**Background**

An agency that looks after farmland, water and natural resources wants pictures of its own country on its own schedule, and a way to collect short messages from remote stations. It needs an Earth observation satellite for a 530 km orbit, with a ground stand for checkout. The maker is a small firm that builds to order, one satellite a year, so a few people assemble, test and repair each one. It has its own machining, sheet-metal and electronics shops, and suppliers for castings, composites, plastics, coatings, optics and space equipment.

**Goals**

- Image in blue, green, red and near infrared: pixels of 22 m or finer, a strip at least 70 km wide.
- Send down a 500 km strip in one 10-minute pass.
- Store messages from the ground and forward them.
- Turn 30 degrees about any axis within 90 s, with any one attitude drive failed.
- Supply 85 W at 28 V while imaging or sending, up to 20 minutes in each 95-minute orbit. Bridge a 36-minute eclipse at that draw, even with half the energy store lost.
- Work for three years.
- Let each solar array be tested and exchanged with the electronics left in place.

**Constraints**

- Flight mass at most 140 kg; at most 1,000 x 1,000 mm in plan and 1,250 mm above the launcher's flange.
- The launcher's flange has 36 M6 screws on a 584 mm circle. Nothing may reach below its face outside a radius of 255 mm.
- Launch: 8 g downward; 3 g sideways together with 3 g upward. First natural frequency at least 70 Hz. Mass centre within 10 mm of the flange's axis.
- Leave the launcher at 0.25 m/s or more. Three independent barriers keep the satellite dead until then.
- Vacuum; sunlit faces reach 80 °C, the inner structure falls to -10 °C.
- On the ground it is lifted by crane, and its solar cells need protection from hands and tools.

---

**What the orbit asks of the cameras**

From 530 km the ground passes at about 7.0 km/s. With 7 micron pixels, a focal length of 188 mm gives 0.007 x 530,000 / 188 = 19.7 m on the ground, and a line of 4096 pixels covers 81 km. The satellite's own motion draws the picture, so a line sensor is enough. Each line has 2.81 ms, and reading 4096 pixels at 1.5 MHz takes 2.73 ms. That fits, with little to spare.

One lens for all four bands would be lighter. But a plain triplet focuses blue and infrared 0.5 mm behind green and red, while at f/6.3 a blur of one pixel allows only 6.3 x 0.007 = 0.044 mm. So I take four cameras, each with its own filter and a steel shim of 2.0 or 2.5 mm that is lapped to the measured focus. They hang in one bench on three titanium blades, which give toward the bench's middle as it grows and shrinks. They look down through the base plate and the mounting ring.

At 8 bits a pixel, four cameras make 47 Mbit/s and the S-band transmitter sends 8. The pictures therefore go to two memory boards first.

**A box that stands on a ring**

The body is 700 mm square and 567 mm high. Honeycomb panels would make it lighter, but every screw needs a potted insert, and each panel a bonding fixture and test pieces, all for one satellite a year. I use pocketed aluminium plate, with skins mostly 2 to 3 mm thick and, in decks and walls, ribs on an 82 mm grid. Equipment screws straight into the rib crossings. The price is mass: I budgeted 113 kg in flight, and the pieces add up to about 124 kg.

Four shear walls form a closed core. Their corner feet stand at a radius of 215 mm, just inside the adapter's lip at 220, so the load goes almost straight down. Eight g on 113 kg is about 9 kN; on 124 kg it is 9.7 kN. Shared by twelve studs, that is 810 N each. Three g sideways, with the mass centre taken 0.43 m above the separation plane, makes 1,570 N m and adds 2 x 1,570 / (12 x 0.273) = 960 N on the worst stud. Even if both came at once, the adapter's lobe would carry 1,770 N on a 21 mm lever and a section of 38 x 12 mm: about 41 MPa, which is light work for 7075.

The separation joint's rings, the adapter and the decks are routed from plate, since their many holes and pockets need the mill anyway. Their pockets get corners of 10 mm or more, so that a stout cutter can clear them. Round parts are turned from bar; flat lids, straps and clear covers are laser-cut.

**Letting go once, and only once**

Four separation nuts would need four good firings; one that failed would leave the satellite hanging by a corner. A clamp band lets go all round when one bolt parts, though everything then depends on that bolt. Its six jaws have 15 degrees a side. The upward pull and the moment ask 1.9 + 5.2 = 7.1 N/mm round the flange, so the band needs 2 x 7.1 x 310 x tan 15° = 1.2 kN. I draw it up to 3.2 kN. At the end screw's hole the strap carries 3,200 / (11.4 x 2) = 140 MPa, plus about 116 MPa from being bent in from its free radius of 400 mm. Even tripled at the hole's edge, the two stay near 770 MPa; full-hard 301 yields at about 965.

Wedges of 15 degrees lock above a friction of 0.27; a PTFE film keeps the jaws near 0.1. The straps spring outward, a tension spring swings both halves onto stops, and a catcher keeps them on the launcher's side. Straight down from the bolt, at a radius of 331 mm, the firing lead would hang below the launcher's face. So it runs round under the band and in through a groove 4 mm wide and 3 mm deep across the launcher ring's foot, between two screws, and dips below the face only inside 255 mm. The opening half swings the bolt toward that groove, from 100 mm off to under 50 mm, so the lead never holds it back. A spigot takes the shear. Four plungers start at about 150 N each and push for 20 mm. Their 6.7 J give 124 kg a speed of 0.33 m/s.

**Turning with one wheel lost**

Torque rods alone are simple. But 15 A m² in a field of 30 microtesla gives 0.45 mN m. Against 22 kg m², which is all the mass in the skin of a 0.8 m cube, 30 degrees would take over five minutes. I use three wheels on the body's axes and a fourth on the space diagonal, and keep three rods to unload them. If an axis wheel fails, the diagonal one gives 0.02 / √3 = 0.0115 N m about that axis, and the turn takes 2 x √(0.524 x 22 / 0.0115) = 63 s. It then holds about 0.6 of its 1.1 N m s at 5,000 rpm.

Each wheel has a frameless motor and no gears. Its two 698 bearings are preloaded with 80 N, which holds the 0.8 kg rotor to 10 g. A sealed lid keeps dry nitrogen round them.

**Power without hinges**

Folding wings would collect more, but add hinges and releases that must work. Cells lie on five faces and on a shallow upright case at the top's rear edge. With the Sun square on it, the front panel's five chains alone give 5 x 0.5 A x 28 V = 70 W; over an orbit I estimate 55 W from all cells. Every chain has at least 15 cells, so it still gives 30.9 V at 80 °C, above the 28.9 V at which the array is shunted.

Two batteries of seven 10 Ah cells hold 504 Wh. At 3.6 V a cell they give the bus about 25 V, 3 V too little for the loads, so each power board has a step-up converter ahead of its 28 V outlets. I ask 93 % of it: 85 W then draw 91 W, or 3.6 A, which one battery can give through its 6.3 A fuse. The 6 W lost go through the boards and a silicone pad under each converter into the trays. The eclipse takes 55 Wh: 11 % of both, or 22 % of one. Shallow cycles matter, since three years are some 16,600 orbits. Each box stands on insulating washers. Left bright, it would lose about 0.25 W/K, and 5 of its heater's 8 W would hold it 20 K above the wall. But the model's boxes are anodised and radiate 0.11 x 4.6 x 0.8 = 0.4 W/K, which takes all 8 W before washers and screws lose any. Boxes and lids must stay bare. Three barriers lie in series on each half of the bus: three transistors, each released by its own separation switch. The arming plug is a fourth, for the ground only: it has to be in for flight, so with two switches just two barriers would be left until separation.

The upright case also carries the magnetometers, about 0.56 m from the middle of the nearest rod. A rod can still add about 14 microtesla there, so the rods must be off while they are read.

**Building it, and getting back in**

Wheels, batteries, cameras and trays are finished on the bench. The adapter and base plate come first, then the walls with their equipment, the separation ring, the cameras, the middle deck with its trays, the top deck, the upright case and the panels. Leads follow the walls, pass the decks in grommets and meet in the aisle before the tray stacks. Each array ends in a socket of its own, and each side panel can stand 150 mm off on its lead's loop. The finished satellite is hoisted onto two guide pins. Its 1,220 N press the plungers in, and then the band goes on. Clear acrylic covers protect the cells until launch.

**Against the brief**

Four changes are still missing from the model that follows: screwed cell boards, bare battery boxes, a stiffer stand for the upright case and a second initiator. They hold up the release.

- Pixels and strip: met, 19.7 m and 81 km. Sharpness is to be tested.
- 500 km in one pass: 71 s of imaging makes 3.3 Gbit, seven minutes at 8 Mbit/s. The rate is enough; whether the link holds it out to 1,600 km, 3.5 minutes from overhead, has to be worked out, and the memory has to be proved at that size.
- Messages: a UHF transceiver and a computer are there for them; the link is to be tested.
- Turning: met, 63 s with a wheel lost.
- Power: met by the sums above, with the converters lifting the batteries' 25 V to 28; the loads have to be proved on them. After their losses, twenty minutes at 85 W leave (55 x 0.93 x 95 - 85 x 20) / 75 = 42 W for the rest of the orbit; that standing draw is to be measured.
- Three years: to be tested, above all the commercial controllers under radiation.
- Arrays: each can be tested through its own socket. Exchange is missed on all but the rear. Two brackets with Sun sensors reach round the corner on the right, and one on the left; they must come off first. Apart from the right and rear ones, the arrays' carriers also hold antennas, sensors or the arming plug, which have to move over to the new one, and the front panel's top screws go in from behind, so a side panel must come off first. The cell boards must be screwed to their carriers instead of bonded, so that a board can be changed alone; they then shed less heat and are held only at their screws, so the cells' temperature has to be worked out again and the boards tested for launch vibration. The screws' places have to be worked out too: on the covers' spacer holes alone, the upright case's board would overhang by 190 mm and swing at about 20 Hz.
- Mass: met at 124 kg, though 11 kg over my budget.
- Size: met, about 885 x 765 mm and 1,128 mm above the flange, over sensors and whips.
- Flange: met. The nuts under the foot stay inside a radius of 255 mm, and the separation bolt's firing lead comes in above the face, through its groove.
- Launch loads: to be tested. By the sums above the studs' lobes and the band hold; the other pieces in the path are not all worked out, and must be before release.
- 70 Hz: to be tested. I estimate 71 Hz, with the upright case nodding, and 65 Hz if the screwed joints are half as stiff. This is the weakest point: the case's foot and the top deck under it must be made stiffer, until the sum clears 70 Hz with the softer joints too.
- Mass centre: estimated at 4 mm off the axis, with the navigation receiver placed as balance; to be weighed.
- Leaving: 0.33 m/s, met once the bolt parts. It has one initiator, and needs a second on a lead of its own. Barriers: met, with three separation switches and their transistors until then, and the arming plug as a fourth on the ground. The band is meant to open weightless, so in a ground test its free ends hang in slings.
- Temperature: the array's voltage holds at 80 °C; cells on screwed boards may run hotter, and their voltage is still to be checked. At -10 °C the heater should keep the batteries near +10 °C once their boxes are bare; to be tested in vacuum.
- Vacuum: the wheels are sealed and the Sun sensors vented; what silicones and plastics give off near the lenses is to be tested.
- Ground handling: met, with four M8 threads for eyebolts and the covers. DIN 580 allows about 95 kg on each at up to 45 degrees, so even two carry the 124 kg.

design.py (build123d, millimetres) builds the pieces and their assembly, and ends with product, the parts list, where each made piece names the folder of its shop programs. Its other words: bodies: what moves as one, the first standing still; joins: how the copies of a body hold; joints: a tree, each at 0 in the pose drawn; stops: copies that meet at the end of a range; followers: pushed along until they touch; springs: their two ends; cables: drawn only; order: each copy with the way it comes from, and how far; show: about six seconds of the product at work; yearly: how many are made in a year; spec: the ratings, loads, sizes and flows of such a product; drives: what moves each axis. Part 1 of 4:

FILE: design.py
"""Earth observation satellite on its ground stand. Millimetres and degrees; the front panel faces -Y."""

from functools import cache
from math import cos, radians, sin, sqrt, tan

from build123d import *


# ---------------------------------------------------------------- sizes

CLEAR = {2: 2.4, 2.5: 2.9, 3: 3.4, 4: 4.5, 5: 5.5, 6: 6.6, 8: 9}  # clearance holes, ISO 273 medium
PCB = 1.6
EDGE_BREAK, CORNER_BREAK_R = 0.3, 0.5  # of the edges and upright corners of plates and rings that a hand meets; cut with them, and not drawn
SCREW_LAND = 6  # a blind tapped hole goes this much past the screw's tip
DOWEL_D, DOWEL_L, DOWEL_BESIDE, HEAD_DOWEL_D = 4, 12, 8.5, 6  # ISO 2338, half in each piece
DOWEL_SLIP_D, DOWEL_SLOT, DOWEL_MOUTH = 4.03, (6, 4.1, 7), 0.5  # a wall's dowels drop into a hole and a slot, each with a lead-in
FINE = {8: 0.5, 10: 1, 12: 1, 16: 1.5}  # pitches of the connectors' and switches' mounting threads, ISO 261 fine

# Ground stand
STAND_TURN = 8.5
STAND_BORE_R, STAND_R, STAND_LOBE_R, STAND_LOBE_SPAN, STAND_T = 236, 285, 310, 50, 10
POST_R, POST_D, POST_TOP = 264, 42, 92
JACK_R, JACK_ANGLE = 286, 18

# Separation joint; the wedge flanges have 15 degrees a side
SPLIT_Z, FLANGE_R, FLANGE_ROOT_R, FLANGE_TIP, WEDGE = 107, 313, 301, 3.5, 15
SHELF_R, SHELF_Z, SPIGOT_R = 215, 98, 284
RING_R, RING_TOP, RING_SHELF_R, RING_SHELF_Z, RING_SHOULDER_Z = 291, 138, 222, 128, 119
PUSH_R, PUSH_STROKE, CUP_SCREW_R = 240, 20, 20
SPRING_D, SPRING_WIRE, SPRING_COILS, SPRING_FITTED, SPRING_FREE = 18, 2, 6, 27, 50  # 150 N each, and the satellite leaves at 0.33 m/s
SWITCH_ANGLES, UMBILICAL_ANGLES, UMBILICAL_HOLE, UMBILICAL_SCREWS = (30, 210, 300), (-110, -92), 16.5, [(0, -16), (0, 16)]
GUIDE_ANGLES, GUIDE_D, GUIDE_TAPER_Z, GUIDE_TIP_Z = (165, 355), 10, 140, 156  # unevenly spaced, so that the satellite seats one way only
SPIGOT_H, SPIGOT_LEAD_IN, COCKING_D = 4, 1, 4
LAUNCHER_BOLT_R, LAUNCHER_BOLTS = 292, 36

# Clamp band; its own +X points at the opening. Its bolt is drawn up to 3.2 kN, three times what 3 g sideways and upward ask
BAND_TURN, BAND_R, BAND_T, BAND_H = -125, 322, 2, 18
STRAP_FROM, STRAP_TO, END_SCREW_ANGLE = 8.5, 175, 11
STRAP_FREE_R = 400  # rolled wider than it sits, so that it springs off the flanges
JAW_SCREW_PAIRS, JAW_SCREW_ANGLE, JAW_WASHER_T = (28, 78, 128), 2, 1.2
JAW_SPAN, JAW_SHIFT, JAW_R, GROOVE_R = 28, 6.5, 304, 315
LUG_GAP, LUG_T, LUG_TIP, BOLT_X, TAKE_UP, BALL_WASHER_H = 60, 12, 346, 331, 5, 5.6
LUG_TAIL, EYE_LAP = 20, 13.5  # with a tail this long, bolt, strap and flange balance the lug and it stays square
PIVOT, BAND_SWING, STOP_ANGLE = (-334, 14), 10, 172
BAND_PIN_D, PIVOT_LINK_T, CLIP_GROOVE_D, CLIP_T = 8, 6.5, 6, 0.7  # headed pins with E-clips, DIN 6799, which need no driver under the satellite
PIN_HEAD_D, PIN_HEAD_H, CATCHER_T, CATCHER_SUNK = 12, 2, 5.7, 0.2  # the catcher and its pins' heads lie above the launcher ring's foot
TONGUE_X, TONGUE_W, TONGUE_R, TONGUE_SCREW_Y = -282.5, 36, 11, 9  # let into that foot between two of the launcher's bolts
FIRING_ANGLE, FIRING_R, FIRING_W, FIRING_H = BAND_TURN + 20, 245, 4, 3  # a groove across the foot, also between two bolts, takes the separation bolt's lead in above the launcher's face
EYE_TAIL, ANCHOR_D, PULL_Z = (-366, 42), 4, 10
PULL_D, PULL_WIRE, PULL_COILS, PULL_FREE, PULL_FITTED = 10, 1.2, 26, 48, 2 * EYE_TAIL[1] - ANCHOR_D

# Adapter and its red spacers
RING_TURN, STUD_R, STUDS, STUD_TOP, STUD_L, SPACER_D = -2, 273, 12, 213, 95, 30
LOBE_Z, LOBE_T, LOBE_W, LOBE_ROOT_R, UPPER_SPACER_H = 158, 12, 38, 262, 25
ADAPTER_R, ADAPTER_WALL, ADAPTER_LIP_R, ADAPTER_LIP_T, ADAPTER_BOLT_R = 252, 8, 220, 16, 230
PORT_Z, PORT_D, PORT_SPREAD = 198, 34, 7.5

# Body; it is as deep as it is wide
HALF, PANEL_T, BASE_Z, TOP_Z = 350, 8, 235, 802
INNER = HALF - PANEL_T
PANEL_BOTTOM, PANEL_TOP, PANEL_PLAY = 260, 796, 0.5
EDGE_HOLE_D, EDGE_HOLE_DEPTH, EDGE_HOLE_PITCH, EDGE_HOLES = 2.4, 5, 25, 27
LOW_ROW, MID_ROW, TOP_ROW = 277, 561, 765
FRONT_LOW_BOLTS, FRONT_MID_BOLTS, SIDE_BOLTS = (-195, 0, 97.5, 195), (-192, -64, 64, 192), (-208, -68, 68, 208)
BOLT_SEAT_D, BOLT_SEAT, BOLT_WASHER_T = 17, 5, 1.6
RIM_SCREWS = [(x, 770) for x in range(-250, 251, 100)]  # the front panel's top row goes in from behind, under the cells
HOIST_X, HOIST_Y, HOIST_DEPTH = 334, 246, 24  # M8 for four eyebolts, DIN 580

# Decks and walls are pocketed plate in place of honeycomb
GRID, RIB, SKIN, POCKET_R, SEAT_R, BAY_R = 82, 3, 2, 10, 30, 45
BASE_RIM_TOP, BASE_RING_FLOOR, DECK_T, TOP_RIM_Z, TOP_GRID_Z = 288, 20, 16, 755, 788
DECK_Z = MID_ROW - DECK_T / 2
RIM_T = INNER - 4 * GRID + RIB / 2
WALL_T, WALL_H, LONG_WALL, WALL_PLAY = 12, DECK_Z - PANEL_BOTTOM, 540, 1
CROSS_WALL = 4 * GRID - WALL_T - 2 * WALL_PLAY
PILLAR_D, WAY_D, TOP_WAY_D, FRONT_WAY_D = 20, 44, 13, 9
PILLAR_L, PILOT_D, PILOT_L = TOP_RIM_Z - BASE_RIM_TOP, 12, 3
LONG_FEET, CROSS_FEET, LONG_WALL_WAY = (-3, -1, 1, 3), (-1, 1), (-GRID / 2, -GRID)
CORE_FOOT = 139  # each wall has a foot at the core's corners too, which closes the core just inside the adapter's lip
CORE_FEET = [(i * x, j * y) for x, y in ((2 * GRID, CORE_FOOT), (CORE_FOOT, 2 * GRID)) for i in (-1, 1) for j in (-1, 1)]
WALL_NODES = [(i * GRID, j * GRID) for i in (-2, 2) for j in LONG_FEET] + [(i * GRID, j * GRID) for i in CROSS_FEET for j in (-2, 2)] + CORE_FEET
CORNERS = [(i * 4 * GRID, j * 4 * GRID) for i in (-1, 1) for j in (-1, 1)]
CORE_CORNERS = [(i * 2 * GRID, j * 2 * GRID) for i in (-1, 1) for j in (-1, 1)]
BASE_WAYS = [(-123, -123), (123, -123)]
DECK_WAYS = [(-287, -41), (287, -41), (41, -41), (-41, -287), (41, 287)]
TOP_WAYS = [(292, -305), (-205, 312)]

# Upper tier: a shallow case on the rear edge
TIER_LEFT, TIER_RIGHT, TIER_FACE, TIER_TOP, TIER_DEPTH = -350, 326, 300, 1050, 48
TIER_RIBS, TIER_WALL, TIER_FOOT, TIER_SKIN, TIER_LID_T = (-176.5, 76.5), 8, 16, 3, 2
TIER_BOLTS, TIER_BOLT_Y, DRIVER_WAY_D, WHIPS_X = (-312, -230, -140, -70, 0, 50, 140, 256, 296), 334, 11, (-300, 276)
TIER_RIB_SCREWS_Z = (880, 970)  # the lid is screwed to the ribs too, and closes the case into a stiff box
TIER_LUG, TIER_LEAD = (34, 24), (-371, 312)  # a lug at the top left carries the socket of its cells
MAGNETOMETERS, MAGNETOMETER_SPAN = [(-262, 990), (204, 990)], 56
CANISTER, CANISTER_D, CANISTER_H, CANISTER_SCREW_R, ARMING_PLUG = (246, -246), 88, 33, 30, (-17, 17)

# Solar cells; a string is (x, height of its first cropped edge, cells, 1 if the crops point up)
CELL_W, CELL_H, CELL_CROP, CELL_PITCH, CELL_T, FOIL_T, TABS_X = 80, 40, 13, 40.6, 0.5, 0.2, (-17, 0, 17)
COMB_Y, COMB_W, END_TAB, END_TAB_Y = 2.75, 3.5, (42, 8), 25  # the string is soldered to its board at the first comb and at the end tab
COLUMN = [(k - 3.5) * 84.3 for k in range(8)]
FRONT_STRINGS = [(COLUMN[c], z, n, up) for c, z, n, up in [
    (0, 782, 11, 1), (1, 670, 3, -1), (1, 659, 2, 1), (1, 342, 5, -1), (2, 781, 11, 1), (3, 784, 2, 1), (3, 695, 1, 1),
    (3, 535, 4, 1), (3, 367, 1, 1), (4, 784, 3, 1), (4, 532, 5, 1), (5, 782, 11, 1), (6, 783, 5, 1), (6, 538, 5, 1), (7, 343, 9, -1)]]
SIDE_PITCH = 92
SIDE_STRINGS = [(c * SIDE_PITCH, z, n, 1) for c in range(-3, 4) for z, n in ([(738, 10)] if c == 0 else [(692, 8)] if abs(c) == 3 else [(738, 4), (540, 5)])]
TOP_STRINGS = [(c * SIDE_PITCH, y, n, 1) for c, y, n in [
    (-3, 222, 11), (-2, 222, 11), (-1, 222, 11), (0, 244, 4), (0, 74, 4), (0, -96, 4), (1, 222, 5), (1, 10, 5), (2, 222, 10), (3, 222, 10)]]
TIER_STRINGS = [((c - 3) * 84.3 - 47, 836, 5, -1) for c in range(7)]
FRONT_FIELD = [(-339, 795), (-339, 333), (-86, 333), (-86, 324), (92, 324), (92, 333), (339, 333), (339, 712), (255, 712), (255, 795)]
SIDE_FIELD = [(-230, 746), (-230, 702), (-320, 702), (-320, 362), (-230, 362), (-230, 328), (230, 328), (230, 362), (320, 362), (320, 702), (230, 702), (230, 746)]
TOP_FIELD = [(-320, 262), (-320, -262), (190, -262), (190, -198), (320, -198), (320, 262)]
TIER_FIELD = [(-346, 1044), (-346, 827), (268, 827), (268, 1044)]
FRONT_LEAD, SIDE_LEAD, TOP_LEAD = (-68, 582), (-282, 722), (-287, 284)  # the arrays' sockets
SOCKET_D, SOCKET_CUPS, SOCKET_FLANGE, SOCKET_END, PLUG_END = 12, 3, 3, 12, 34  # M12 x 1 circular connectors, IEC 61076-2, from the panel's inner face
FRONT_LANDS = [(FRONT_LEAD[0] + s * 4, 628 - 6 * k) for k in range(7) for s in (-1, 1)]  # the leads are soldered on: plus and return by turns
SIDE_LANDS, TOP_LANDS, TIER_LANDS = [(-232.5, 692), (-227.5, 692)], [(-290, 245), (-284, 245)], [(-343, 1026), (-343, 1014)]

# Clear covers on hex spacers; the first ones of each list carry screws. A spacer in a cell's free corner stands in its middle, 1.7 clear of cells and tabs
STANDOFF_H, COVER_T, CROP_MIDDLE = 20, 4, (39, 4.6)


def in_crop(string, row):
    x, z, _, up = string
    return x - up * CROP_MIDDLE[0], z - up * (row * CELL_PITCH + CROP_MIDDLE[1])


FRONT_STANDOFFS = [(247, 570), *[in_crop(FRONT_STRINGS[k], row) for k, row in ((5, 1), (4, 8), (12, 3), (7, 1), (11, 7), (13, 2), (8, 0))], (-250, 569)]
FRONT_SPARE_HOLES = [in_crop(FRONT_STRINGS[k], row) for k, row in ((4, 3), (11, 1), (11, 10))]
SIDE_STANDOFFS = [(x, z) for z in (711, 358) for x in (-138, 138)] + [(x, 603) for x in (-230, -46, 46, 230)]
TOP_MID_STANDOFFS = [(-230, 0), (230, 0), (230, -2 * GRID)]
TOP_STANDOFFS = [(i * GRID, j * GRID) for i, j in ((-3, -3), (1, -3), (-3, 3), (3, 3), (-2, -3), (-1, -3), (2, -3), (-1, 3), (1, 3))] + TOP_MID_STANDOFFS
TIER_STANDOFFS = [in_crop(TIER_STRINGS[k], row) for k in (1, 4) for row in (1, 4)]

# Antennas
PATCH, PATCH_D, PATCH_H, PATCH_FLOOR, PATCH_SCREW_R, PATCH_JACK_Y = (0, 598), 88, 23, 3, 37, 3
NADIR_PATCH = (GRID / 2, 1.5 * GRID)  # a second patch under the base plate looks the way of the cameras
DISC, DISC_D, DISC_H = (297, 747), 86, 14

# Five-window sun sensors. A pad is (middle of its near edge, the way it leans, its fold), seen on the front panel
SUN_FLANGE, SUN_BODY, SUN_CROP, SUN_H, SUN_TOP, SUN_SCREW, SUN_MASK_SCREW, SUN_PLUG_Z = 80, 72, 11, 22, 31, 35, 28, 13
PYRAMID_BASE, PYRAMID_TOP, PYRAMID_FLOOR, PYRAMID_H, SUN_BOARD_SCREWS = 44, 15, 1.5, 4, [(-19, 0), (19, 0)]
PAD, PAD_T, BRACKET_H, BRACKET_FLOOR = 84, 6, 12, 5.5
UPPER_PAD, LEFT_PAD, RIGHT_PAD = ((381, 763), 47, 55), ((-351, 302), 189, 47), ((389, 288), -65, 55)
FRONT_SUN = (261, 288)
UPPER_SCREWS, LEFT_SCREWS, RIGHT_SCREWS = [(278, 775), (317, 775), (317, 738)], [(-322, 313), (-282, 313), (-302, 284)], [(214, 300), (322, 320), (317, 283)]

# Two-window heads: coarse Sun sensors, which find the Sun for the five-window ones
HEAD_W, HEAD_L, HEAD_H, HEAD_FLANGE, HEAD_TILT, HEAD_WINDOW, HEAD_WINDOW_Y = 44, 82, 21, 64, 32, 24, 18
HEAD_SCREW, HEAD_LID_SCREW, HEAD_PAD_Z, WEDGE_SLOT_X, WEDGE_SCREWS_Y = (27, 33), (18, 37), 32, 37, (20, 33)
LEFT_WEDGE, RIGHT_WEDGE, ROOF, ROOF_PAD_X, ROOF_SCREW_Y = (-233, 282), (-53, 248), (-144, 267), 32, 18
WEDGE_DOWEL, ROOF_DOWEL_X, VENT_D = (-12, 26), 35, 1.5

# Reaction wheel
WHEEL_BOLT_R, WHEEL_FOOT_R, WHEEL_R, WHEEL_BORE_R, WHEEL_WALL_Z, WHEEL_RIB_Z, LID_SCREW_R = GRID, 89, 76, 67, 30, 20, 71.5
TOWER_R, TOWER_Z, TOWER_SCREW_R, STATOR_R, STATOR_Z, STATOR_H = 27, 36, 23, 19, 16, 16
BEARING_R, BEARING_BORE_R, BEARING_H, LOWER_BEARING_Z, UPPER_BEARING_Z = 9.5, 4, 6, 4, 35  # 698
FLYWHEEL_R, FLYWHEEL_RIM_R, FLYWHEEL_Z, WEB_Z, HUB_Z, PIN_Z, BALANCE_R = 62, 53, 30, 51, 61, 57, 57.5
SPEED_MARK_R, SEAL_FLAT_R, LEAD_IN = 56, 75.4, 0.6
DRIVER_R, DRIVER_SCREW_R, RIB_TURN, WHEEL_PLUG_Z, WHEEL_PLUG_TURN, PURGE_TURNS = 61, 50, 15, 14, 45, (165, 345)
SKEW, SKEW_FOOT_T, SKEW_Z, CHEEK_T, CHEEK_SCREW_X = 54.7, 8, 82, 12, 28  # the space diagonal
WHEEL_RPM, WHEEL_RATED, WHEEL_PEAK = 5000, 0.02, 0.05  # 1.1 N m s; 1.2 A from the bus at peak torque and full speed

# Four line cameras, one for each colour band. Focal length 188 at f/6.3: 4096 pixels of 0.007 x 0.007 see 20 m each from 530 km, a line in 2.8 ms
BENCH_Z, BENCH_T, BENCH_HALF, FLEXURES, FLEXURE_H = 330, 12, 98, [(0, GRID, 0), (-GRID, -GRID, 135), (GRID, -GRID, 45)], 70
CAMERAS, CAMERA_SCREW_R, CAMERA_BOARD_R, CAMERA_BOARD_SCREW_R = [(i * GRID / 2, j * GRID / 2) for i in (-1, 1) for j in (-1, 1)], 34, 38, 34.5
LENS_R, LENS_SEAT, LENS_GAP, LENSES, LENS_BORE_END, BARREL_FRONT = 22, -20, 14, (4, 12, 5), -73, -86
LENS_RADII = [(90, -78.3), (-64, 31.4), (34.5, 313)]  # rear, middle, front; positive where a face bulges toward the Earth
APERTURE_R, TUBE_R, LENS_LIP, CUSHION_CORD, CUSHION_SQUEEZE = 15, 26, 1.5, 3, 0.6
FOCUS_Z, DIE_H = 114.7, 1.4  # where green and red focus in vacuum, and how far the detector's die stands off its board
SHIM_T, THICK_SHIM_T = 2, 2.5  # blue and infrared focus 0.5 further back
FOCAL_SKIRT, FOCUS_LOCK_Z, FILTER_Z, FILTER_T, FOCAL_HEAD_TOP = -15, -9, 3, 2, 17  # from the head's shoulder, which lies on the shim
BARREL_REAR = FOCUS_Z + DIE_H - FOCAL_HEAD_TOP - SHIM_T
BAFFLES, BAFFLE_L, BAFFLE_R, BAFFLE_BORE_R, VANE_R = 5, 23, 23, 21.5, 17

# Electronics, batteries and torque rods
TRAY, TRAY_H, TRAY_FLOOR, TRAY_BOARD_Z, TRAY_SCREW, TRAYS_HIGH, STACK_LID_T = 182, 38, 4, 9, 60, 4, 4
DSUB_MATED, DSUB_SHELL, DSUB_AXIS, DSUB_PEG_Y = 6.6, 6, 6.3, 9.4  # D-sub 25, IEC 60807: from the plug's flange to the board's edge, the shells' depth, their height over the board, the pegs behind its edge
DSUB_FLANGE, DSUB_SCREW_SPAN, DSUB_MOUTH, DSUB_HOOD = (53, 12.5), 47.04, (39, 8.4), (55, 16)
GAP_PAD, GAP_PAD_AT, CONVERTER_AT, CONVERTER_H = (40, 30), (42, -38), (-42, -38), 12  # pads under the power board's array diodes and under its step-up converter
TRAY_BOARD_W, TRAY_BOARD_FRONT, TRAY_BOARD_REAR = 140, DSUB_MATED - TRAY / 2, 78
STACKS = [(-2 * GRID, 2 * GRID), (2 * GRID, 2 * GRID)]
BATTERY, BATTERY_WALL, BATTERY_FLOOR, BATTERY_FOOT, BATTERY_LID_T = (226, 116, 83), 6, 4, 6, 2
ISOLATOR_D, ISOLATOR_T = 15, 4  # a bright box on four of these loses 0.25 W a kelvin, so 5 of its heater's 8 W keep it 20 over its wall
LI_CELL, LI_PITCH, LI_FIRST, LI_SERIES, TERMINAL_Y, TERMINAL_H = (27, 100, 70), 27.5, -89, 7, 35, 4
END_PLATE, STACK_SCREW, GUARD_X, LINER_T = (82, 70, 4), (35, 18), 101, 2
ROD_D, ROD_L, ROD_Z, SADDLE_T = 25, 280, 17, 12
UNIT, UNIT_FOOT = 98, 4


# ---------------------------------------------------------------- patterns and features


def polar(r, angle):
    return r * cos(radians(angle)), r * sin(radians(angle))


def circle_of(r, count, start=0):
    return [polar(r, start + k * 360 / count) for k in range(count)]


def corners_of(x, y):
    return [(-x, -y), (x, -y), (x, y), (-x, y)]


def shifted(points, by):
    return [(x + by[0], y + by[1]) for x, y in points]


def level(z):
    return Plane.XY.offset(z)


def on(points, z=0):
    return [Pos(x, y, z) for x, y in points]


def below(points, z=0):
    return [Pos(x, y, z) * Rot(180, 0, 0) for x, y in points]


def radial(r, angle, z=0):
    """A place on a cylinder, facing outward."""
    return Rot(0, 0, angle) * Pos(r, 0, z) * Rot(0, 90, 0)


def side(k, distance, z=0):
    """The upright face k (front, right, rear, left): X along it, Y up, Z outward."""
    return Rot(0, 0, 90 * k) * Pos(0, -distance, z) * Rot(90, 0, 0)


def holes(places, d, depth):
    """Holes that go in against each place's Z. A hole of a screw's own diameter is tapped."""
    with Locations(*places):
        Cylinder(d / 2, depth, align=(Align.CENTER, Align.CENTER, Align.MAX), mode=Mode.SUBTRACT)


def outline(points, radius=0, plane=Plane.XY):
    """A polygon with all corners rounded; a third number gives a corner a radius of its own."""
    with BuildSketch(plane) as sketch:
        with BuildLine():
            Polyline([p[:2] for p in points], close=True)
        make_face()
        for p in points:
            if r := (p[2] if len(p) > 2 else radius):
                fillet(sketch.vertices().sort_by_distance((p[0], p[1], 0))[0], r)
    return sketch.sketch


def plates(centres, w, h, r, z=0):
    """Rounded rectangles at that height."""
    with BuildSketch(level(z)) as sketch:
        with Locations(*centres):
            RectangleRounded(w, h, r)
    return sketch.sketch


def raise_up(sketch, height, mode=Mode.ADD):
    extrude(sketch, amount=height, dir=(0, 0, 1), mode=mode)


def sink(sketch, depth):
    extrude(sketch, amount=depth, dir=(0, 0, -1), mode=Mode.SUBTRACT)


def spin(profile, arc=360):
    """Revolves (radius, height) points about Z."""
    revolve(outline(profile, plane=Plane.XZ), Axis.Z, arc)


def cropped(half, crop):
    """A square with its corners cut off."""
    return [p for x, y in corners_of(1, 1) for p in (((x * half, y * (half - crop)), (x * (half - crop), y * half))[:: x * y])]


def tube(bore_r, r, z0, z1, edge=0.4):
    """The profile of a sleeve with broken outer edges."""
    return [(bore_r, z0), (r - edge, z0), (r, z0 + edge), (r, z1 - edge), (r - edge, z1), (bore_r, z1)]


def sector(r0, r1, a0, a1):
    with BuildSketch() as sketch:
        with BuildLine():
            CenterArc((0, 0), r0, a0, a1 - a0)
            CenterArc((0, 0), r1, a0, a1 - a0)
            Line(polar(r0, a0), polar(r1, a0))
            Line(polar(r0, a1), polar(r1, a1))
        make_face()
    return sketch.sketch


def spoke_windows(r0, r1, spoke, turn, z):
    """Six windows between six straight spokes."""
    with BuildSketch(level(z)) as sketch:
        Circle(r1)
        Circle(r0, mode=Mode.SUBTRACT)
        with PolarLocations(0, 3, turn, 180):
            Rectangle(3 * r1, spoke, mode=Mode.SUBTRACT)
        fillet(sketch.vertices(), 5.5)
    return sketch.sketch


def cells(columns, rows):
    """Centres of the pockets of an orthogrid."""
    return [((i - (columns - 1) / 2) * GRID, (j - (rows - 1) / 2) * GRID) for i in range(columns) for j in range(rows)]


def bay(z):
    return plates([(0, 0)], 8 * GRID - RIB, 8 * GRID - RIB, BAY_R, z)


def deck_pockets(centres, z, seats=(), corners=CORNERS + CORE_CORNERS):
    """Orthogrid pockets. At the corners they take the bay's radius and leave a seat for the pillar or the core's feet; a larger radius leaves a seat at the crossings named."""
    half, radius = (GRID - RIB) / 2, lambda crossing: BAY_R if crossing in corners else SEAT_R if crossing in seats else POCKET_R
    rounded = lambda at: [(*corner, radius(crossing)) for corner, crossing in zip(shifted(corners_of(half, half), at), shifted(corners_of(GRID / 2, GRID / 2), at))]
    with BuildSketch(level(z)) as sketch:
        add([outline(rounded(centre)) for centre in centres])
    return sketch.sketch


def wall_dowels(feet):
    """Along a wall, beside its outer feet."""
    return [s * (feet[-1] * GRID - DOWEL_BESIDE) for s in (-1, 1)]


def panel_bolts(k):
    """The bolts of face k: along it and height."""
    if k == 0:
        return [(x, LOW_ROW) for x in FRONT_LOW_BOLTS] + [(x, MID_ROW) for x in FRONT_MID_BOLTS]
    return [(x, z) for z in (LOW_ROW, MID_ROW, TOP_ROW) for x in SIDE_BOLTS]


def edge_taps(row, origin_z):
    holes([side(k, INNER, -origin_z) * Pos(x, z) for k in range(4) for x, z in panel_bolts(k) if z == row], 6, INNER - 4 * GRID + RIB)


def flange(r):
    """Half the thickness of the two wedge flanges at that radius."""
    return FLANGE_TIP + (FLANGE_R - r) * tan(radians(WEDGE))


POSTS = circle_of(POST_R, 4, STAND_TURN)
JACKS = [polar(JACK_R, STAND_TURN + 90 * k + s * JACK_ANGLE) for k in range(4) for s in (-1, 1)]
PUSHERS = [Rot(0, 0, STAND_TURN + 45 + 90 * k) * Pos(PUSH_R, 0, SHELF_Z) for k in range(4)]
CUP_SCREWS = [(0, -CUP_SCREW_R), (0, CUP_SCREW_R)]
UMBILICALS = [Rot(0, 0, angle) * Pos(PUSH_R, 0) for angle in UMBILICAL_ANGLES]
GUIDES = [polar(PUSH_R, angle) for angle in GUIDE_ANGLES]
CATCHER_SCREWS = [(-LAUNCHER_BOLT_R, s * TONGUE_SCREW_Y) for s in (1, -1)]
CATCHER_SEAT = Rot(0, 0, BAND_TURN) * Pos(0, 0, CATCHER_SUNK + CATCHER_T)
STUD_POINTS = circle_of(STUD_R, STUDS, RING_TURN)
ADAPTER_BOLTS = circle_of(ADAPTER_BOLT_R, 16, 360 / 32)
WALL_FEET = (CROSS_FEET, LONG_FEET) * 2
WALL_DOWELS = [Rot(0, 0, 90 * k) * Pos(x, -2 * GRID) for k, feet in enumerate(WALL_FEET) for x in wall_dowels(feet)]  # of each pair, the second stands in a slot
FLEXURE_DOWELS = [shifted([polar(DOWEL_BESIDE, turn)], (x, y))[0] for x, y, turn in FLEXURES]
CANISTER_SCREWS = [polar(CANISTER_SCREW_R, a) for a in (45, 225, 315)]
PATCH_SCREWS = circle_of(PATCH_SCREW_R, 8)
WHEEL_BOLTS = circle_of(WHEEL_BOLT_R, 4)
TIER_LID_SCREWS = [(x, z) for x in (TIER_LEFT + 12, *TIER_RIBS, TIER_RIGHT - 12) for z in (TOP_Z + 8, TIER_TOP - 8)] + [(x, z) for x in TIER_RIBS for z in TIER_RIB_SCREWS_Z]
BATTERY_BOLTS = corners_of(1.5 * GRID, GRID / 2)
BATTERY_LID_SCREWS = corners_of(BATTERY[0] / 2 - 5, BATTERY[1] / 2 - 5)
Z_WHEEL, SKEW_WHEEL = (-2 * GRID, -GRID), (2 * GRID, -2 * GRID)
RECEIVER = (-3.5 * GRID, -2.5 * GRID)  # on the middle deck, under its antenna, where it balances the tier and the trays


# ---------------------------------------------------------------- stand and separation system


@cache
def make_stand_ring():
    with BuildPart() as ring:
        with BuildSketch() as plan:
            Circle(STAND_R)
            with PolarLocations(0, 4, STAND_TURN):
                add(sector(STAND_BORE_R, STAND_LOBE_R, -STAND_LOBE_SPAN / 2, STAND_LOBE_SPAN / 2))
            fillet([v for v in plan.vertices() if abs(abs((Vector(v).get_signed_angle(Vector(1, 0)) - STAND_TURN) % 90 - 45) - 45 + STAND_LOBE_SPAN / 2) < 0.1], 10)
            Circle(STAND_BORE_R, mode=Mode.SUBTRACT)
        extrude(amount=STAND_T)
        holes(on(JACKS, STAND_T), 8, STAND_T)
        with Locations(*below(POSTS)):
            CounterSinkHole(CLEAR[8] / 2, 9.1, counter_sink_angle=90)
    return ring.part


STAND_POST = tube(0, POST_D / 2, 0, POST_TOP - STAND_T, 1)


@cache
def make_stand_post():
    with BuildPart() as post:
        spin(STAND_POST)
        holes([*below([(0, 0)]), Pos(0, 0, POST_TOP - STAND_T)], 8, 15 + SCREW_LAND)
    return post.part


def umbilical_seats(z, depth):
    """Two screws fix the way that each connector's key points"""
    holes([seat * Pos(0, 0, z) for seat in UMBILICALS], UMBILICAL_HOLE, depth)
    holes([seat * p for seat in UMBILICALS for p in on(UMBILICAL_SCREWS, z)], 3, depth)


SPIGOT_FIT_R = SPIGOT_R - 0.15


@cache
def make_launcher_ring():
    """Origin on the separation plane."""
    foot, shelf = POST_TOP - SPLIT_Z, SHELF_Z - SPLIT_Z
    with BuildPart() as ring:
        spin([(FLANGE_R, 0), (FLANGE_R, -FLANGE_TIP), (FLANGE_ROOT_R, -flange(FLANGE_ROOT_R)), (FLANGE_ROOT_R, foot), (SHELF_R, foot), (SHELF_R, shelf), (SPIGOT_R - 5, shelf),
              (SPIGOT_R - 5, SPIGOT_H), (SPIGOT_FIT_R - SPIGOT_LEAD_IN, SPIGOT_H), (SPIGOT_FIT_R, SPIGOT_H - SPIGOT_LEAD_IN / tan(radians(30))), (SPIGOT_FIT_R, 0)])
        holes(on(POSTS, shelf), CLEAR[8], shelf - foot)
        holes([Pos(0, 0, -SPLIT_Z) * cup * p for cup in PUSHERS for p in on(CUP_SCREWS)], 4, shelf - foot)
        holes([Pos(0, 0, -SPLIT_Z) * cup for cup in PUSHERS], CLEAR[COCKING_D], shelf - foot)
        holes(on(GUIDES, shelf), GUIDE_D, shelf - foot)
        umbilical_seats(shelf, shelf - foot)
        holes(on(circle_of(LAUNCHER_BOLT_R, LAUNCHER_BOLTS, BAND_TURN + 180 / LAUNCHER_BOLTS)), 6, -foot)
        seat = Pos(0, 0, foot) * CATCHER_SEAT
        sink(seat * plates([(TONGUE_X - TONGUE_W / 2, 0)], TONGUE_W + 0.2, TONGUE_W + 0.2, TONGUE_R - 0.5), CATCHER_SUNK + CATCHER_T)
        holes([seat * p for p in below(CATCHER_SCREWS)], 5, -foot)
        sink(Pos(0, 0, foot) * Rot(0, 0, FIRING_ANGLE) * plates([((FIRING_R + FLANGE_R) / 2, 0)], FLANGE_R - FIRING_R, FIRING_W, FIRING_W / 2 - 0.1, FIRING_H), FIRING_H)
    return ring.part


@cache
def make_separation_ring():
    """Origin on the separation plane."""
    top, shelf, shoulder = RING_TOP - SPLIT_Z, RING_SHELF_Z - SPLIT_Z, RING_SHOULDER_Z - SPLIT_Z
    with BuildPart() as ring:
        spin([(FLANGE_R, 0), (FLANGE_R, FLANGE_TIP), (FLANGE_ROOT_R, flange(FLANGE_ROOT_R)), (FLANGE_ROOT_R, shoulder), (RING_R, shoulder), (RING_R, top),
              (RING_SHELF_R, top), (RING_SHELF_R, shelf), (SPIGOT_R, shelf), (SPIGOT_R, 0)])
        holes(on(STUD_POINTS, top), CLEAR[8], top - shelf)
        holes(on([polar(PUSH_R, a) for a in SWITCH_ANGLES], top), 12, top - shelf)
        holes(on(GUIDES, top), GUIDE_D, top - shelf)
        umbilical_seats(top, top - shelf)
    return ring.part


GUIDE_STUD, GUIDE_PILOT, GUIDE_SHANK = 16, 5.5, RING_SHELF_Z - SHELF_Z - 4
GUIDE_PIN = [(0, -GUIDE_STUD), (3.4, -GUIDE_STUD), (4, 0.6 - GUIDE_STUD), (4, -GUIDE_PILOT), (4.6, -GUIDE_PILOT), (GUIDE_D / 2 - 0.02, 0.4 - GUIDE_PILOT), (GUIDE_D / 2 - 0.02, 0), (7, 0), (7, GUIDE_SHANK),
             (GUIDE_D / 2 - 0.1, GUIDE_SHANK + 2), (GUIDE_D / 2 - 0.1, GUIDE_TAPER_Z - SHELF_Z), (2, GUIDE_TIP_Z - SHELF_Z), (0, GUIDE_TIP_Z - SHELF_Z)]


@cache
def make_guide_pin():
    """Finds its hole from 3 aside, before plungers, umbilicals and spigot meet"""
    with BuildPart() as pin:
        spin(GUIDE_PIN)
        holes([radial(7, 0, GUIDE_SHANK / 2)], CLEAR[4], 14)  # for a tommy bar
    return pin.part


SPRING_CUP = [(13, 0), (23.6, 0), (24, 0.4), (24, 4), (16, 4), (16, 27.5), (15.5, 28), (11, 28), (11, 4 + PUSH_STROKE), (13, 4 + PUSH_STROKE)]
PLUNGER = [(9.25, 1), (12.6, 1), (12.9, 1.3), (12.9, 4), (10.97, 4), (10.97, 29.5), (10.47, 30), (0, 30), (0, SPRING_FITTED), (9.25, SPRING_FITTED)]


@cache
def make_spring_cup():
    with BuildPart() as cup:
        spin(SPRING_CUP)
        holes(on(CUP_SCREWS, 4), CLEAR[4], 4)
    return cup.part


@cache
def make_plunger():
    """The thread in its crown takes a rod that cocks the spring from below; the satellite's own weight does it too"""
    with BuildPart() as plunger:
        spin(PLUNGER)
        holes([Pos(0, 0, SPRING_FITTED + 3)], COCKING_D, 3)
    return plunger.part


@cache
def make_push_spring():
    with BuildPart() as spring:
        Cylinder(SPRING_D / 2, SPRING_FITTED, align=(Align.CENTER, Align.CENTER, Align.MIN))
        holes([Pos(0, 0, SPRING_FITTED)], SPRING_D - 2 * SPRING_WIRE, SPRING_FITTED)
    return spring.part


@cache
def make_pull_spring():
    with BuildPart() as spring:
        Cylinder(PULL_D / 2, PULL_FITTED, align=(Align.CENTER, Align.CENTER, Align.MIN))
        holes([Pos(0, 0, PULL_FITTED)], PULL_D - 2 * PULL_WIRE, PULL_FITTED)
    return spring.part


JAW_SCREW_ANGLES = [a + s * JAW_SCREW_ANGLE for a in JAW_SCREW_PAIRS for s in (-1, 1)]
END_SCREW_ANGLES = [END_SCREW_ANGLE, 180 - END_SCREW_ANGLE]


@cache
def make_band_strap():
    with BuildPart() as strap:
        extrude(sector(BAND_R, BAND_R + BAND_T, STRAP_FROM, STRAP_TO), amount=BAND_H / 2, both=True)
        holes([radial(BAND_R + 3, a) for a in JAW_SCREW_ANGLES], CLEAR[5], 4)
        holes([radial(BAND_R + 3, a) for a in END_SCREW_ANGLES], CLEAR[6], 4)
    return strap.part


@cache
def make_band_jaw():
    """Its PTFE dry film keeps the friction near 0.1, so the wedges, which lock above 0.27, push it off by themselves"""
    half = [(GROOVE_R, flange(GROOVE_R)), (JAW_R, flange(JAW_R)), (JAW_R, BAND_H / 2), (BAND_R, BAND_H / 2)]
    with BuildPart() as jaw:
        revolve(outline(half + [(r, -z) for r, z in half[::-1]], plane=Plane.XZ.rotated((0, 0, -JAW_SPAN / 2))), Axis.Z, JAW_SPAN)
        holes([radial(BAND_R, s * JAW_SCREW_ANGLE - JAW_SHIFT) for s in (-1, 1)], 5, BAND_R - GROOVE_R + 1)
    return jaw.part


@cache
def make_band_lug():
    """The tail lies between the strap's end and the flanges, the head takes the bolt."""
    with BuildPart() as lug:
        with BuildSketch() as plan:
            add(sector(FLANGE_R + 0.3, BAND_R, 0, LUG_TAIL))
            with Locations((GROOVE_R + 2, LUG_GAP / 2)):
                Rectangle(LUG_TIP - GROOVE_R - 2, LUG_T, align=Align.MIN)
            with Locations((0, LUG_GAP / 2)):
                Rectangle(3 * LUG_TIP, LUG_GAP, align=(Align.CENTER, Align.MAX), mode=Mode.SUBTRACT)
            fillet(plan.vertices().sort_by_distance((BAND_R - 3, LUG_GAP / 2 + LUG_T))[0], 3.5)
        extrude(amount=BAND_H / 2, both=True)
        holes([Pos(BOLT_X, LUG_GAP / 2 + LUG_T) * Rot(-90, 0, 0)], CLEAR[8], LUG_T)
        holes([radial(BAND_R, END_SCREW_ANGLE)], 6, BAND_R - FLANGE_R + 1)
    return lug.part


@cache
def make_band_eye():
    """The strap's rear end on its pivot, with a tail for the spring that opens the band"""
    (x, y), (tail_x, tail_y) = PIVOT, EYE_TAIL
    with BuildPart() as eye:
        with BuildSketch() as plan:
            add(sector(GROOVE_R, BAND_R, 180 - EYE_LAP, 180))
            add(outline([(-GROOVE_R - 2, y - 9), (-GROOVE_R - 2, y + 9), (x - 4, y + 9, 8), (tail_x + 1, tail_y + 10, 5), (tail_x - 10, tail_y - 1, 5), (x - 5, y - 9, 9)]))
            with Locations((0, y - 9)):
                Rectangle(3 * LUG_TIP, 20, align=(Align.CENTER, Align.MAX), mode=Mode.SUBTRACT)
            fillet(plan.vertices().sort_by_distance((-BAND_R + 1, y + 9))[0], 3.5)
        extrude(amount=BAND_H / 2, both=True)
        holes([Pos(x, y, BAND_H / 2)], BAND_PIN_D, BAND_H)
        holes(on([EYE_TAIL], BAND_H / 2), ANCHOR_D, BAND_H)
        holes([radial(BAND_R, END_SCREW_ANGLES[1])], 6, BAND_R - GROOVE_R + 1)
    return eye.part


STOP_PIN = tuple(Vector(PIVOT) + (Vector(polar(BAND_R + BAND_T + BAND_PIN_D / 2, STOP_ANGLE)) - Vector(PIVOT)).rotate(Axis.Z, BAND_SWING))[:2]
PIVOT_PINS, STOP_PINS = ([(x, y), (x, -y)] for x, y in (PIVOT, STOP_PIN))
PIN_PAD, PIN_SEAT = ([(PIVOT[0] + 1, 0)], 22, 112, 5), PIN_HEAD_H + 0.3
LINK_Z = BAND_H / 2 + 0.05
PIN_GRIP = SPLIT_Z + LINK_Z + PIVOT_LINK_T - POST_TOP - CATCHER_SUNK - PIN_SEAT + 0.2


@cache
def make_pivot_link():
    """Carries the band's tension from one pivot's top to the other, and steadies the stop pins"""
    with BuildPart() as link:
        raise_up(plates(*PIN_PAD), PIVOT_LINK_T)
        holes(on(PIVOT_PINS + STOP_PINS, PIVOT_LINK_T), BAND_PIN_D, PIVOT_LINK_T)
    return link.part


@cache
def make_catcher():
    """Keeps the opened band on the launcher ring; its tongue is let into the ring's foot, and all heads are sunk"""
    half = [(-346, 56), (-320, 56), (-306, TONGUE_W / 2, 6.5), (TONGUE_X, TONGUE_W / 2, TONGUE_R)]
    with BuildPart() as catcher:
        raise_up(outline(half + [(x, -y, *r) for x, y, *r in half[::-1]], 5), CATCHER_T)
        holes(on(PIVOT_PINS + STOP_PINS, CATCHER_T), BAND_PIN_D, CATCHER_T)
        holes(below(PIVOT_PINS + STOP_PINS), PIN_HEAD_D + 0.5, PIN_SEAT)
        with Locations(*below(CATCHER_SCREWS)):
            CounterSinkHole(CLEAR[5] / 2, 5.7, counter_sink_angle=90)
    return catcher.part


LOWER_SPACER = tube(4, SPACER_D / 2, 0, LOBE_Z - RING_TOP, 0.8)  # tapped M8, so that the studs are fast on the adapter before the ring goes on
UPPER_SPACER = tube(4.25, SPACER_D / 2, 0, UPPER_SPACER_H, 0.8)


def turned(profile):
    with BuildPart() as piece:
        spin(profile)
    return piece.part


@cache
def make_lower_spacer():
    return turned(LOWER_SPACER)


@cache
def make_upper_spacer():
    return turned(UPPER_SPACER)


PORT_BAYS = [RING_TURN + 15 + 90 * k for k in range(4)]


@cache
def make_adapter():
    height, bore_r, through = BASE_Z - LOBE_Z, ADAPTER_R - ADAPTER_WALL, ADAPTER_WALL + 3
    with BuildPart() as adapter:
        with BuildSketch() as plan:
            Circle(LOBE_ROOT_R)
            with PolarLocations(STUD_R - 14, STUDS, RING_TURN):
                RectangleRounded(64, LOBE_W, 12)
            fillet([v for v in plan.vertices() if abs(Vector(v).length - LOBE_ROOT_R) < 0.1 and Vector(v).Y != 0], 11)
            Circle(bore_r, mode=Mode.SUBTRACT)
        extrude(amount=LOBE_T)
        spin([(bore_r, LOBE_T), (ADAPTER_R, LOBE_T), (ADAPTER_R, height), (ADAPTER_LIP_R, height), (ADAPTER_LIP_R, height - ADAPTER_LIP_T), (bore_r, height - ADAPTER_LIP_T)])
        holes(on(STUD_POINTS, LOBE_T), CLEAR[8], LOBE_T)
        holes(on(ADAPTER_BOLTS, height), 6, ADAPTER_LIP_T)
        ports = [radial(ADAPTER_R, a, PORT_Z - LOBE_Z) for a in PORT_BAYS]
        holes(ports, 16, through)
        holes([port * p for port in ports for p in on(corners_of(9, 9))], 2.9, through)
        holes([radial(ADAPTER_R, a + off, PORT_Z - LOBE_Z) for a in PORT_BAYS for off in (-PORT_SPREAD, PORT_SPREAD, -60)], PORT_D, through)
    return adapter.part


# ---------------------------------------------------------------- structure


@cache
def make_base_plate():
    lip, rim = PANEL_BOTTOM - BASE_Z, BASE_RIM_TOP - BASE_Z
    bolted = [c for c in cells(8, 8) if any(max(abs(c[0] - x), abs(c[1] - y)) < GRID / 2 for x, y in ADAPTER_BOLTS)]
    dowelled = [(GRID * round(x / GRID), GRID * round(y / GRID)) for x, y, *_ in [*[p.position for p in WALL_DOWELS], *FLEXURE_DOWELS]]
    slot_l, slot_w, slot_depth = DOWEL_SLOT
    with BuildSketch() as slot:
        SlotOverall(slot_l, slot_w)
    with BuildPart() as base:
        raise_up(outline(cropped(HALF, PANEL_T)), lip)
        raise_up(plates([(0, 0)], 2 * INNER, 2 * INNER, 1, lip), rim - lip)
        sink(bay(rim), rim - lip)
        holes(on(ADAPTER_BOLTS, lip), CLEAR[6], lip)
        holes(on(WALL_NODES + [f[:2] for f in FLEXURES], lip), CLEAR[5], lip)
        holes(on(FLEXURE_DOWELS, lip), DOWEL_D, lip)
        with Locations(*[Pos(0, 0, lip) * p for p in WALL_DOWELS[::2]]):
            CounterSinkHole(DOWEL_SLIP_D / 2, DOWEL_D / 2 + DOWEL_MOUTH, counter_sink_angle=90)
        for place in WALL_DOWELS[1::2]:
            sink(Pos(0, 0, lip) * place * slot.sketch, slot_depth)
        chamfer([e for e in base.edges().filter_by_position(Axis.Z, lip, lip) if any((e.center() - p.position - (0, 0, lip)).length < slot_l / 2 + 0.1 for p in WALL_DOWELS[1::2])], DOWEL_MOUTH)
        holes(on(CAMERAS, lip), 60, lip)
        holes(on(BASE_WAYS, lip), WAY_D, lip)
        holes(below([NADIR_PATCH]), TOP_WAY_D, PANEL_T)
        holes(below(shifted(PATCH_SCREWS, NADIR_PATCH)), 3, PANEL_T)
        holes(on(CORNERS, rim), CLEAR[6], rim)
        holes(on(CORNERS, rim), PILOT_D, PILOT_L + 0.5)
        holes(below(CORNERS), 11, 15)
        holes([side(0, HALF, lip / 2) * Pos((k - EDGE_HOLES // 2) * EDGE_HOLE_PITCH, 0) for k in range(EDGE_HOLES)], EDGE_HOLE_D, EDGE_HOLE_DEPTH)
        edge_taps(LOW_ROW, BASE_Z)
        sink(deck_pockets([c for c in cells(8, 8) if c not in [*bolted, NADIR_PATCH]], lip, dowelled), lip - SKIN - 1)
        sink(deck_pockets([NADIR_PATCH], lip, dowelled), lip - PANEL_T)
        sink(deck_pockets(bolted, lip, dowelled), lip - BASE_RING_FLOOR)
    return base.part


@cache
def make_middle_deck():
    """Flat on top, pocketed below"""
    seats = [*shifted(WHEEL_BOLTS, Z_WHEEL), *[p for at in (*STACKS, SKEW_WHEEL) for p in shifted(corners_of(GRID, GRID), at)], *shifted(corners_of(GRID / 2, GRID / 2), RECEIVER)]
    with BuildPart() as deck:
        raise_up(plates([(0, 0)], 2 * INNER, 2 * INNER, 1), DECK_T)
        holes(on(seats, DECK_T), 5, DECK_T)
        holes(on(WALL_NODES, DECK_T), CLEAR[5], DECK_T)
        holes(on(WALL_NODES, DECK_T), 9.5, 5.5)
        holes(on(DECK_WAYS, DECK_T), WAY_D, DECK_T)
        holes(on(CORNERS, DECK_T), PILLAR_D + 0.5, DECK_T)
        edge_taps(MID_ROW, DECK_Z)
        raise_up(deck_pockets(cells(8, 8), 0), DECK_T - SKIN, Mode.SUBTRACT)
    return deck.part

@cache
def make_top_deck():
    """Origin under its rim."""
    grid, lip, top = TOP_GRID_Z - TOP_RIM_Z, PANEL_TOP - TOP_RIM_Z, TOP_Z - TOP_RIM_Z
    socket_bay = min(cells(8, 8), key=lambda c: (Vector(c) - Vector(TOP_LEAD)).length)
    with BuildPart() as deck:
        raise_up(plates([(0, 0)], 2 * INNER, 2 * INNER, 1), lip)
        raise_up(outline(cropped(HALF, PANEL_T), plane=level(lip)), top - lip)
        raise_up(bay(0), grid, Mode.SUBTRACT)
        holes(on(TOP_STANDOFFS, top), 4, top - grid)
        holes(on(CORNERS, top), CLEAR[6], top)
        holes(on(CORNERS, top), 11, 9)
        holes(below(CORNERS), PILOT_D, PILOT_L + 0.5)
        holes(on(corners_of(HOIST_X, HOIST_Y), top), 8, HOIST_DEPTH)
        holes(on([(x, TIER_BOLT_Y) for x in TIER_BOLTS], top), 5, 14 + SCREW_LAND)
        holes([side(0, INNER, -TOP_RIM_Z) * p for p in on(RIM_SCREWS)], CLEAR[5], RIM_T)
        holes(on(shifted(CANISTER_SCREWS, CANISTER), top), CLEAR[4], top - grid)
        holes(on(TOP_WAYS + shifted([ARMING_PLUG], CANISTER), top), TOP_WAY_D, top - grid)
        holes(on([TOP_LEAD], top), SOCKET_D, top - grid)
        edge_taps(TOP_ROW, TOP_RIM_Z)
        raise_up(deck_pockets([c for c in cells(8, 8) if c != socket_bay], grid, [(GRID * round(x / GRID), y) for x, y in TOP_MID_STANDOFFS], CORNERS), top - grid - SKIN, Mode.SUBTRACT)
        raise_up(deck_pockets([socket_bay], grid), top - grid - PANEL_T, Mode.SUBTRACT)
    return deck.part


def shear_wall(length, columns, feet, ways):
    """Equipment face at Z = 0, with an M5 hole at each crossing of the ribs"""
    with BuildPart() as wall:
        raise_up(plates([(0, 0)], length, WALL_H, 1, -WALL_T), WALL_T)
        raise_up(plates(cells(columns, 3), GRID - RIB, GRID - RIB, POCKET_R, -WALL_T), WALL_T - SKIN, Mode.SUBTRACT)
        holes(on(cells(columns + 1, 4)), 5, WALL_T)
        holes(on(ways), WAY_D, WALL_T)
        holes([Pos(x, s * WALL_H / 2, -WALL_T / 2) * Rot(-90 * s, 0, 0) for x in (-CORE_FOOT, *[k * GRID for k in feet], CORE_FOOT) for s in (-1, 1)], 5, 10 + SCREW_LAND)
        holes([Pos(x, -WALL_H / 2, -WALL_T / 2) * Rot(90, 0, 0) for x in wall_dowels(feet)], DOWEL_D, DOWEL_L / 2 + 2)
    return wall.part


@cache
def make_long_wall():
    return shear_wall(LONG_WALL, 6, LONG_FEET, [LONG_WALL_WAY])


@cache
def make_cross_wall():
    return shear_wall(CROSS_WALL, 3, CROSS_FEET, [(-GRID, 0)])


PILLAR_END = [(0, -PILOT_L), (PILOT_D / 2 - 0.5, -PILOT_L), (PILOT_D / 2 - 0.03, 0.5 - PILOT_L), (PILOT_D / 2 - 0.03, 0), (PILLAR_D / 2 - 1, 0), (PILLAR_D / 2, 2)]
PILLAR, PILLAR_TAP = PILLAR_END + [(r, PILLAR_L - z) for r, z in PILLAR_END[::-1]], 15 + SCREW_LAND


@cache
def make_corner_pillar():
    """A pilot at each end, and a lead-in for the middle deck."""
    with BuildPart() as pillar:
        spin(PILLAR)
        holes([*below([(0, 0)], -PILOT_L), Pos(0, 0, PILLAR_L + PILOT_L)], 6, PILLAR_TAP)
    return pillar.part


def panel(k, ribs, bands, solid, taps, bores):
    """Outer face at Z = 0, Y is the height above the floor. The pockets behind leave ribs and the pads named in solid."""
    edges, low, high = [-4 * GRID, *ribs, 4 * GRID], PANEL_BOTTOM + PANEL_PLAY, PANEL_TOP - PANEL_PLAY
    with BuildPart() as plate:
        raise_up(outline([(-INNER, low), (INNER, low), (INNER, high), (-INNER, high)], plane=level(-PANEL_T)), PANEL_T)
        with BuildSketch(level(-PANEL_T)):
            add([plates([((x0 + x1) / 2, (z0 + z1) / 2)], x1 - x0 - 10, z1 - z0, POCKET_R)
                 for x0, x1 in zip(edges, edges[1:]) for z0, z1 in bands if not any(x0 < x < x1 and z0 < z < z1 for x, z in solid)])
        extrude(amount=PANEL_T - SKIN, mode=Mode.SUBTRACT)
        holes(on(panel_bolts(k)), CLEAR[6], PANEL_T)
        holes(on(panel_bolts(k)), BOLT_SEAT_D, BOLT_SEAT)
        for d, points in (*taps.items(), *bores.items()):
            holes(on(points), d, PANEL_T)
    return plate.part


WEDGE_SCREWS = [(LEFT_WEDGE[0] + WEDGE_SLOT_X, LEFT_WEDGE[1] + y) for y in WEDGE_SCREWS_Y] + [(RIGHT_WEDGE[0] - WEDGE_SLOT_X, RIGHT_WEDGE[1] + y) for y in WEDGE_SCREWS_Y]
ROOF_SCREWS = shifted([(-ROOF_SCREW_Y, 0), (ROOF_SCREW_Y, 0)], ROOF)
HEAD_DOWELS = shifted([WEDGE_DOWEL], LEFT_WEDGE) + shifted([(-WEDGE_DOWEL[0], WEDGE_DOWEL[1])], RIGHT_WEDGE) + shifted([(0, ROOF_DOWEL_X)], ROOF)


@cache
def make_front_panel():
    taps = {4: FRONT_STANDOFFS + FRONT_SPARE_HOLES + UPPER_SCREWS + LEFT_SCREWS + RIGHT_SCREWS + WEDGE_SCREWS + ROOF_SCREWS, 3: shifted(PATCH_SCREWS, PATCH), 5: RIM_SCREWS,
            SOCKET_D: [FRONT_LEAD]}
    bores = {TOP_WAY_D: [PATCH], HEAD_DOWEL_D: HEAD_DOWELS}
    return panel(0, (-250, -165.5, -81, 2, 87.5, 171.5, 247), [(338, 440), (446, 546), (576, 678), (684, 752)], [(-40, 600), (40, 600), UPPER_SCREWS[2]], taps, bores)


@cache
def make_side_panel():
    """Left, and alike on the right and rear"""
    return panel(1, (-230, -138, -46, 46, 138, 230), [(296, 418), (424, 546), (576, 660), (666, 750)], [DISC, SIDE_LEAD], {4: SIDE_STANDOFFS, SOCKET_D: [DISC, SIDE_LEAD]}, {})


TIER_OUTLINE = [(TIER_LEFT, TOP_Z), (TIER_RIGHT, TOP_Z), (TIER_RIGHT, TIER_TOP), (TIER_LEFT, TIER_TOP)]
MAGNETOMETER_SCREWS = [(x + s * MAGNETOMETER_SPAN / 2, z) for x, z in MAGNETOMETERS for s in (-1, 1)]


@cache
def make_tier_case():
    """Cell face at Z = 0, open to the rear; Y is the height above the floor."""
    edges, z0, z1 = [TIER_LEFT + TIER_WALL - 6, *TIER_RIBS, TIER_RIGHT - TIER_WALL + 6], TOP_Z + TIER_FOOT, TIER_TOP - TIER_FOOT
    tip, under = TIER_LEFT - TIER_LUG[0], TIER_TOP - PANEL_T
    with BuildPart() as case:
        raise_up(outline(TIER_OUTLINE, plane=level(-TIER_DEPTH)), TIER_DEPTH)
        raise_up(outline([(tip, TIER_TOP), (tip, under), (TIER_LEFT, under, 10.5), (TIER_LEFT, under - 20), (TIER_LEFT + TIER_WALL, under - 20), (TIER_LEFT + TIER_WALL, TIER_TOP)],
                         plane=level(-TIER_LUG[1])), TIER_LUG[1])
        holes([Pos(TIER_LEAD[0], TIER_TOP, TIER_FACE - TIER_LEAD[1]) * Rot(-90, 0, 0)], SOCKET_D, PANEL_T)
        for x0, x1 in zip(edges, edges[1:]):
            raise_up(plates([((x0 + x1) / 2, (z0 + z1) / 2)], x1 - x0 - 14, z1 - z0, 12, -TIER_DEPTH), TIER_DEPTH - TIER_SKIN, Mode.SUBTRACT)
        raise_up(plates(MAGNETOMETERS, MAGNETOMETER_SPAN + 12, 30, 5, -10), 10 - TIER_SKIN)
        holes(on(MAGNETOMETER_SCREWS), 3, 10)
        holes(on(TIER_STANDOFFS), 4, 6 + SCREW_LAND)
        holes(below(TIER_LID_SCREWS, -TIER_DEPTH), 4, 6 + SCREW_LAND)
        foot = lambda x, y: Pos(x, TOP_Z, TIER_FACE - y) * Rot(90, 0, 0)
        holes([foot(x, TIER_BOLT_Y) for x in TIER_BOLTS], CLEAR[5], TIER_FOOT)
        holes([Pos(x, TIER_TOP, TIER_FACE - TIER_BOLT_Y) * Rot(-90, 0, 0) for x in TIER_BOLTS], DRIVER_WAY_D, TIER_FOOT)  # for the driver, and as vents
        holes([foot(*TOP_WAYS[1])], TOP_WAY_D, TIER_FOOT)
        holes([Pos(x, TIER_TOP, -TIER_DEPTH / 2) * Rot(-90, 0, 0) for x in WHIPS_X], 12, TIER_FOOT)
        for x in TIER_RIBS:
            raise_up(plates([(x, 910)], 40, 24, 2, -TIER_DEPTH), 20, Mode.SUBTRACT)
    return case.part


@cache
def make_tier_lid():
    with BuildPart() as lid:
        raise_up(outline(TIER_OUTLINE, 2), TIER_LID_T)
        holes(on(TIER_LID_SCREWS, TIER_LID_T), CLEAR[4], TIER_LID_T)
    return lid.part


CANISTER_CUP = [(0, 0), (CANISTER_D / 2 - 0.5, 0), (CANISTER_D / 2, 0.5), (CANISTER_D / 2, CANISTER_H - 0.5), (CANISTER_D / 2 - 0.5, CANISTER_H), (40, CANISTER_H), (40, 8), (0, 8)]


@cache
def make_canister():
    with BuildPart() as cup:
        spin(CANISTER_CUP)
        holes(on(CANISTER_SCREWS, 8), 4, 8)
        holes(on([ARMING_PLUG], 8), 12, 8)
    return cup.part


# ---------------------------------------------------------------- solar panels and covers

BOLT_WINDOW = 26
PATCH_WINDOW = [(-80, 546), (80, 546), (80, 574), (54, 574), (54, 649), (-54, 649), (-54, 574), (-80, 574)]
FRONT_WINDOWS = [PATCH_WINDOW] + [shifted(corners_of(BOLT_WINDOW / 2, BOLT_WINDOW / 2), (x, MID_ROW)) for x in FRONT_MID_BOLTS[::3]]
SIDE_WINDOWS = [shifted(corners_of(12, 12), (x, MID_ROW)) for x in SIDE_BOLTS]


def cell_board(field, standoffs, windows=(), leads=()):
    with BuildPart() as board:
        raise_up(outline(field, 1.5), PCB)
        for window in windows:
            raise_up(outline(window, 1.5), PCB, Mode.SUBTRACT)
        holes(on(standoffs, PCB), 4.3, PCB)
        if leads:
            holes(on(leads, PCB), FRONT_WAY_D, PCB)
    return board.part


@cache
def make_front_cell_board():
    return cell_board(FRONT_FIELD, FRONT_STANDOFFS + FRONT_SPARE_HOLES, FRONT_WINDOWS, [FRONT_LEAD])


@cache
def make_side_cell_board():
    return cell_board(SIDE_FIELD, SIDE_STANDOFFS, SIDE_WINDOWS)


@cache
def make_top_cell_board():
    return cell_board(TOP_FIELD, TOP_STANDOFFS)
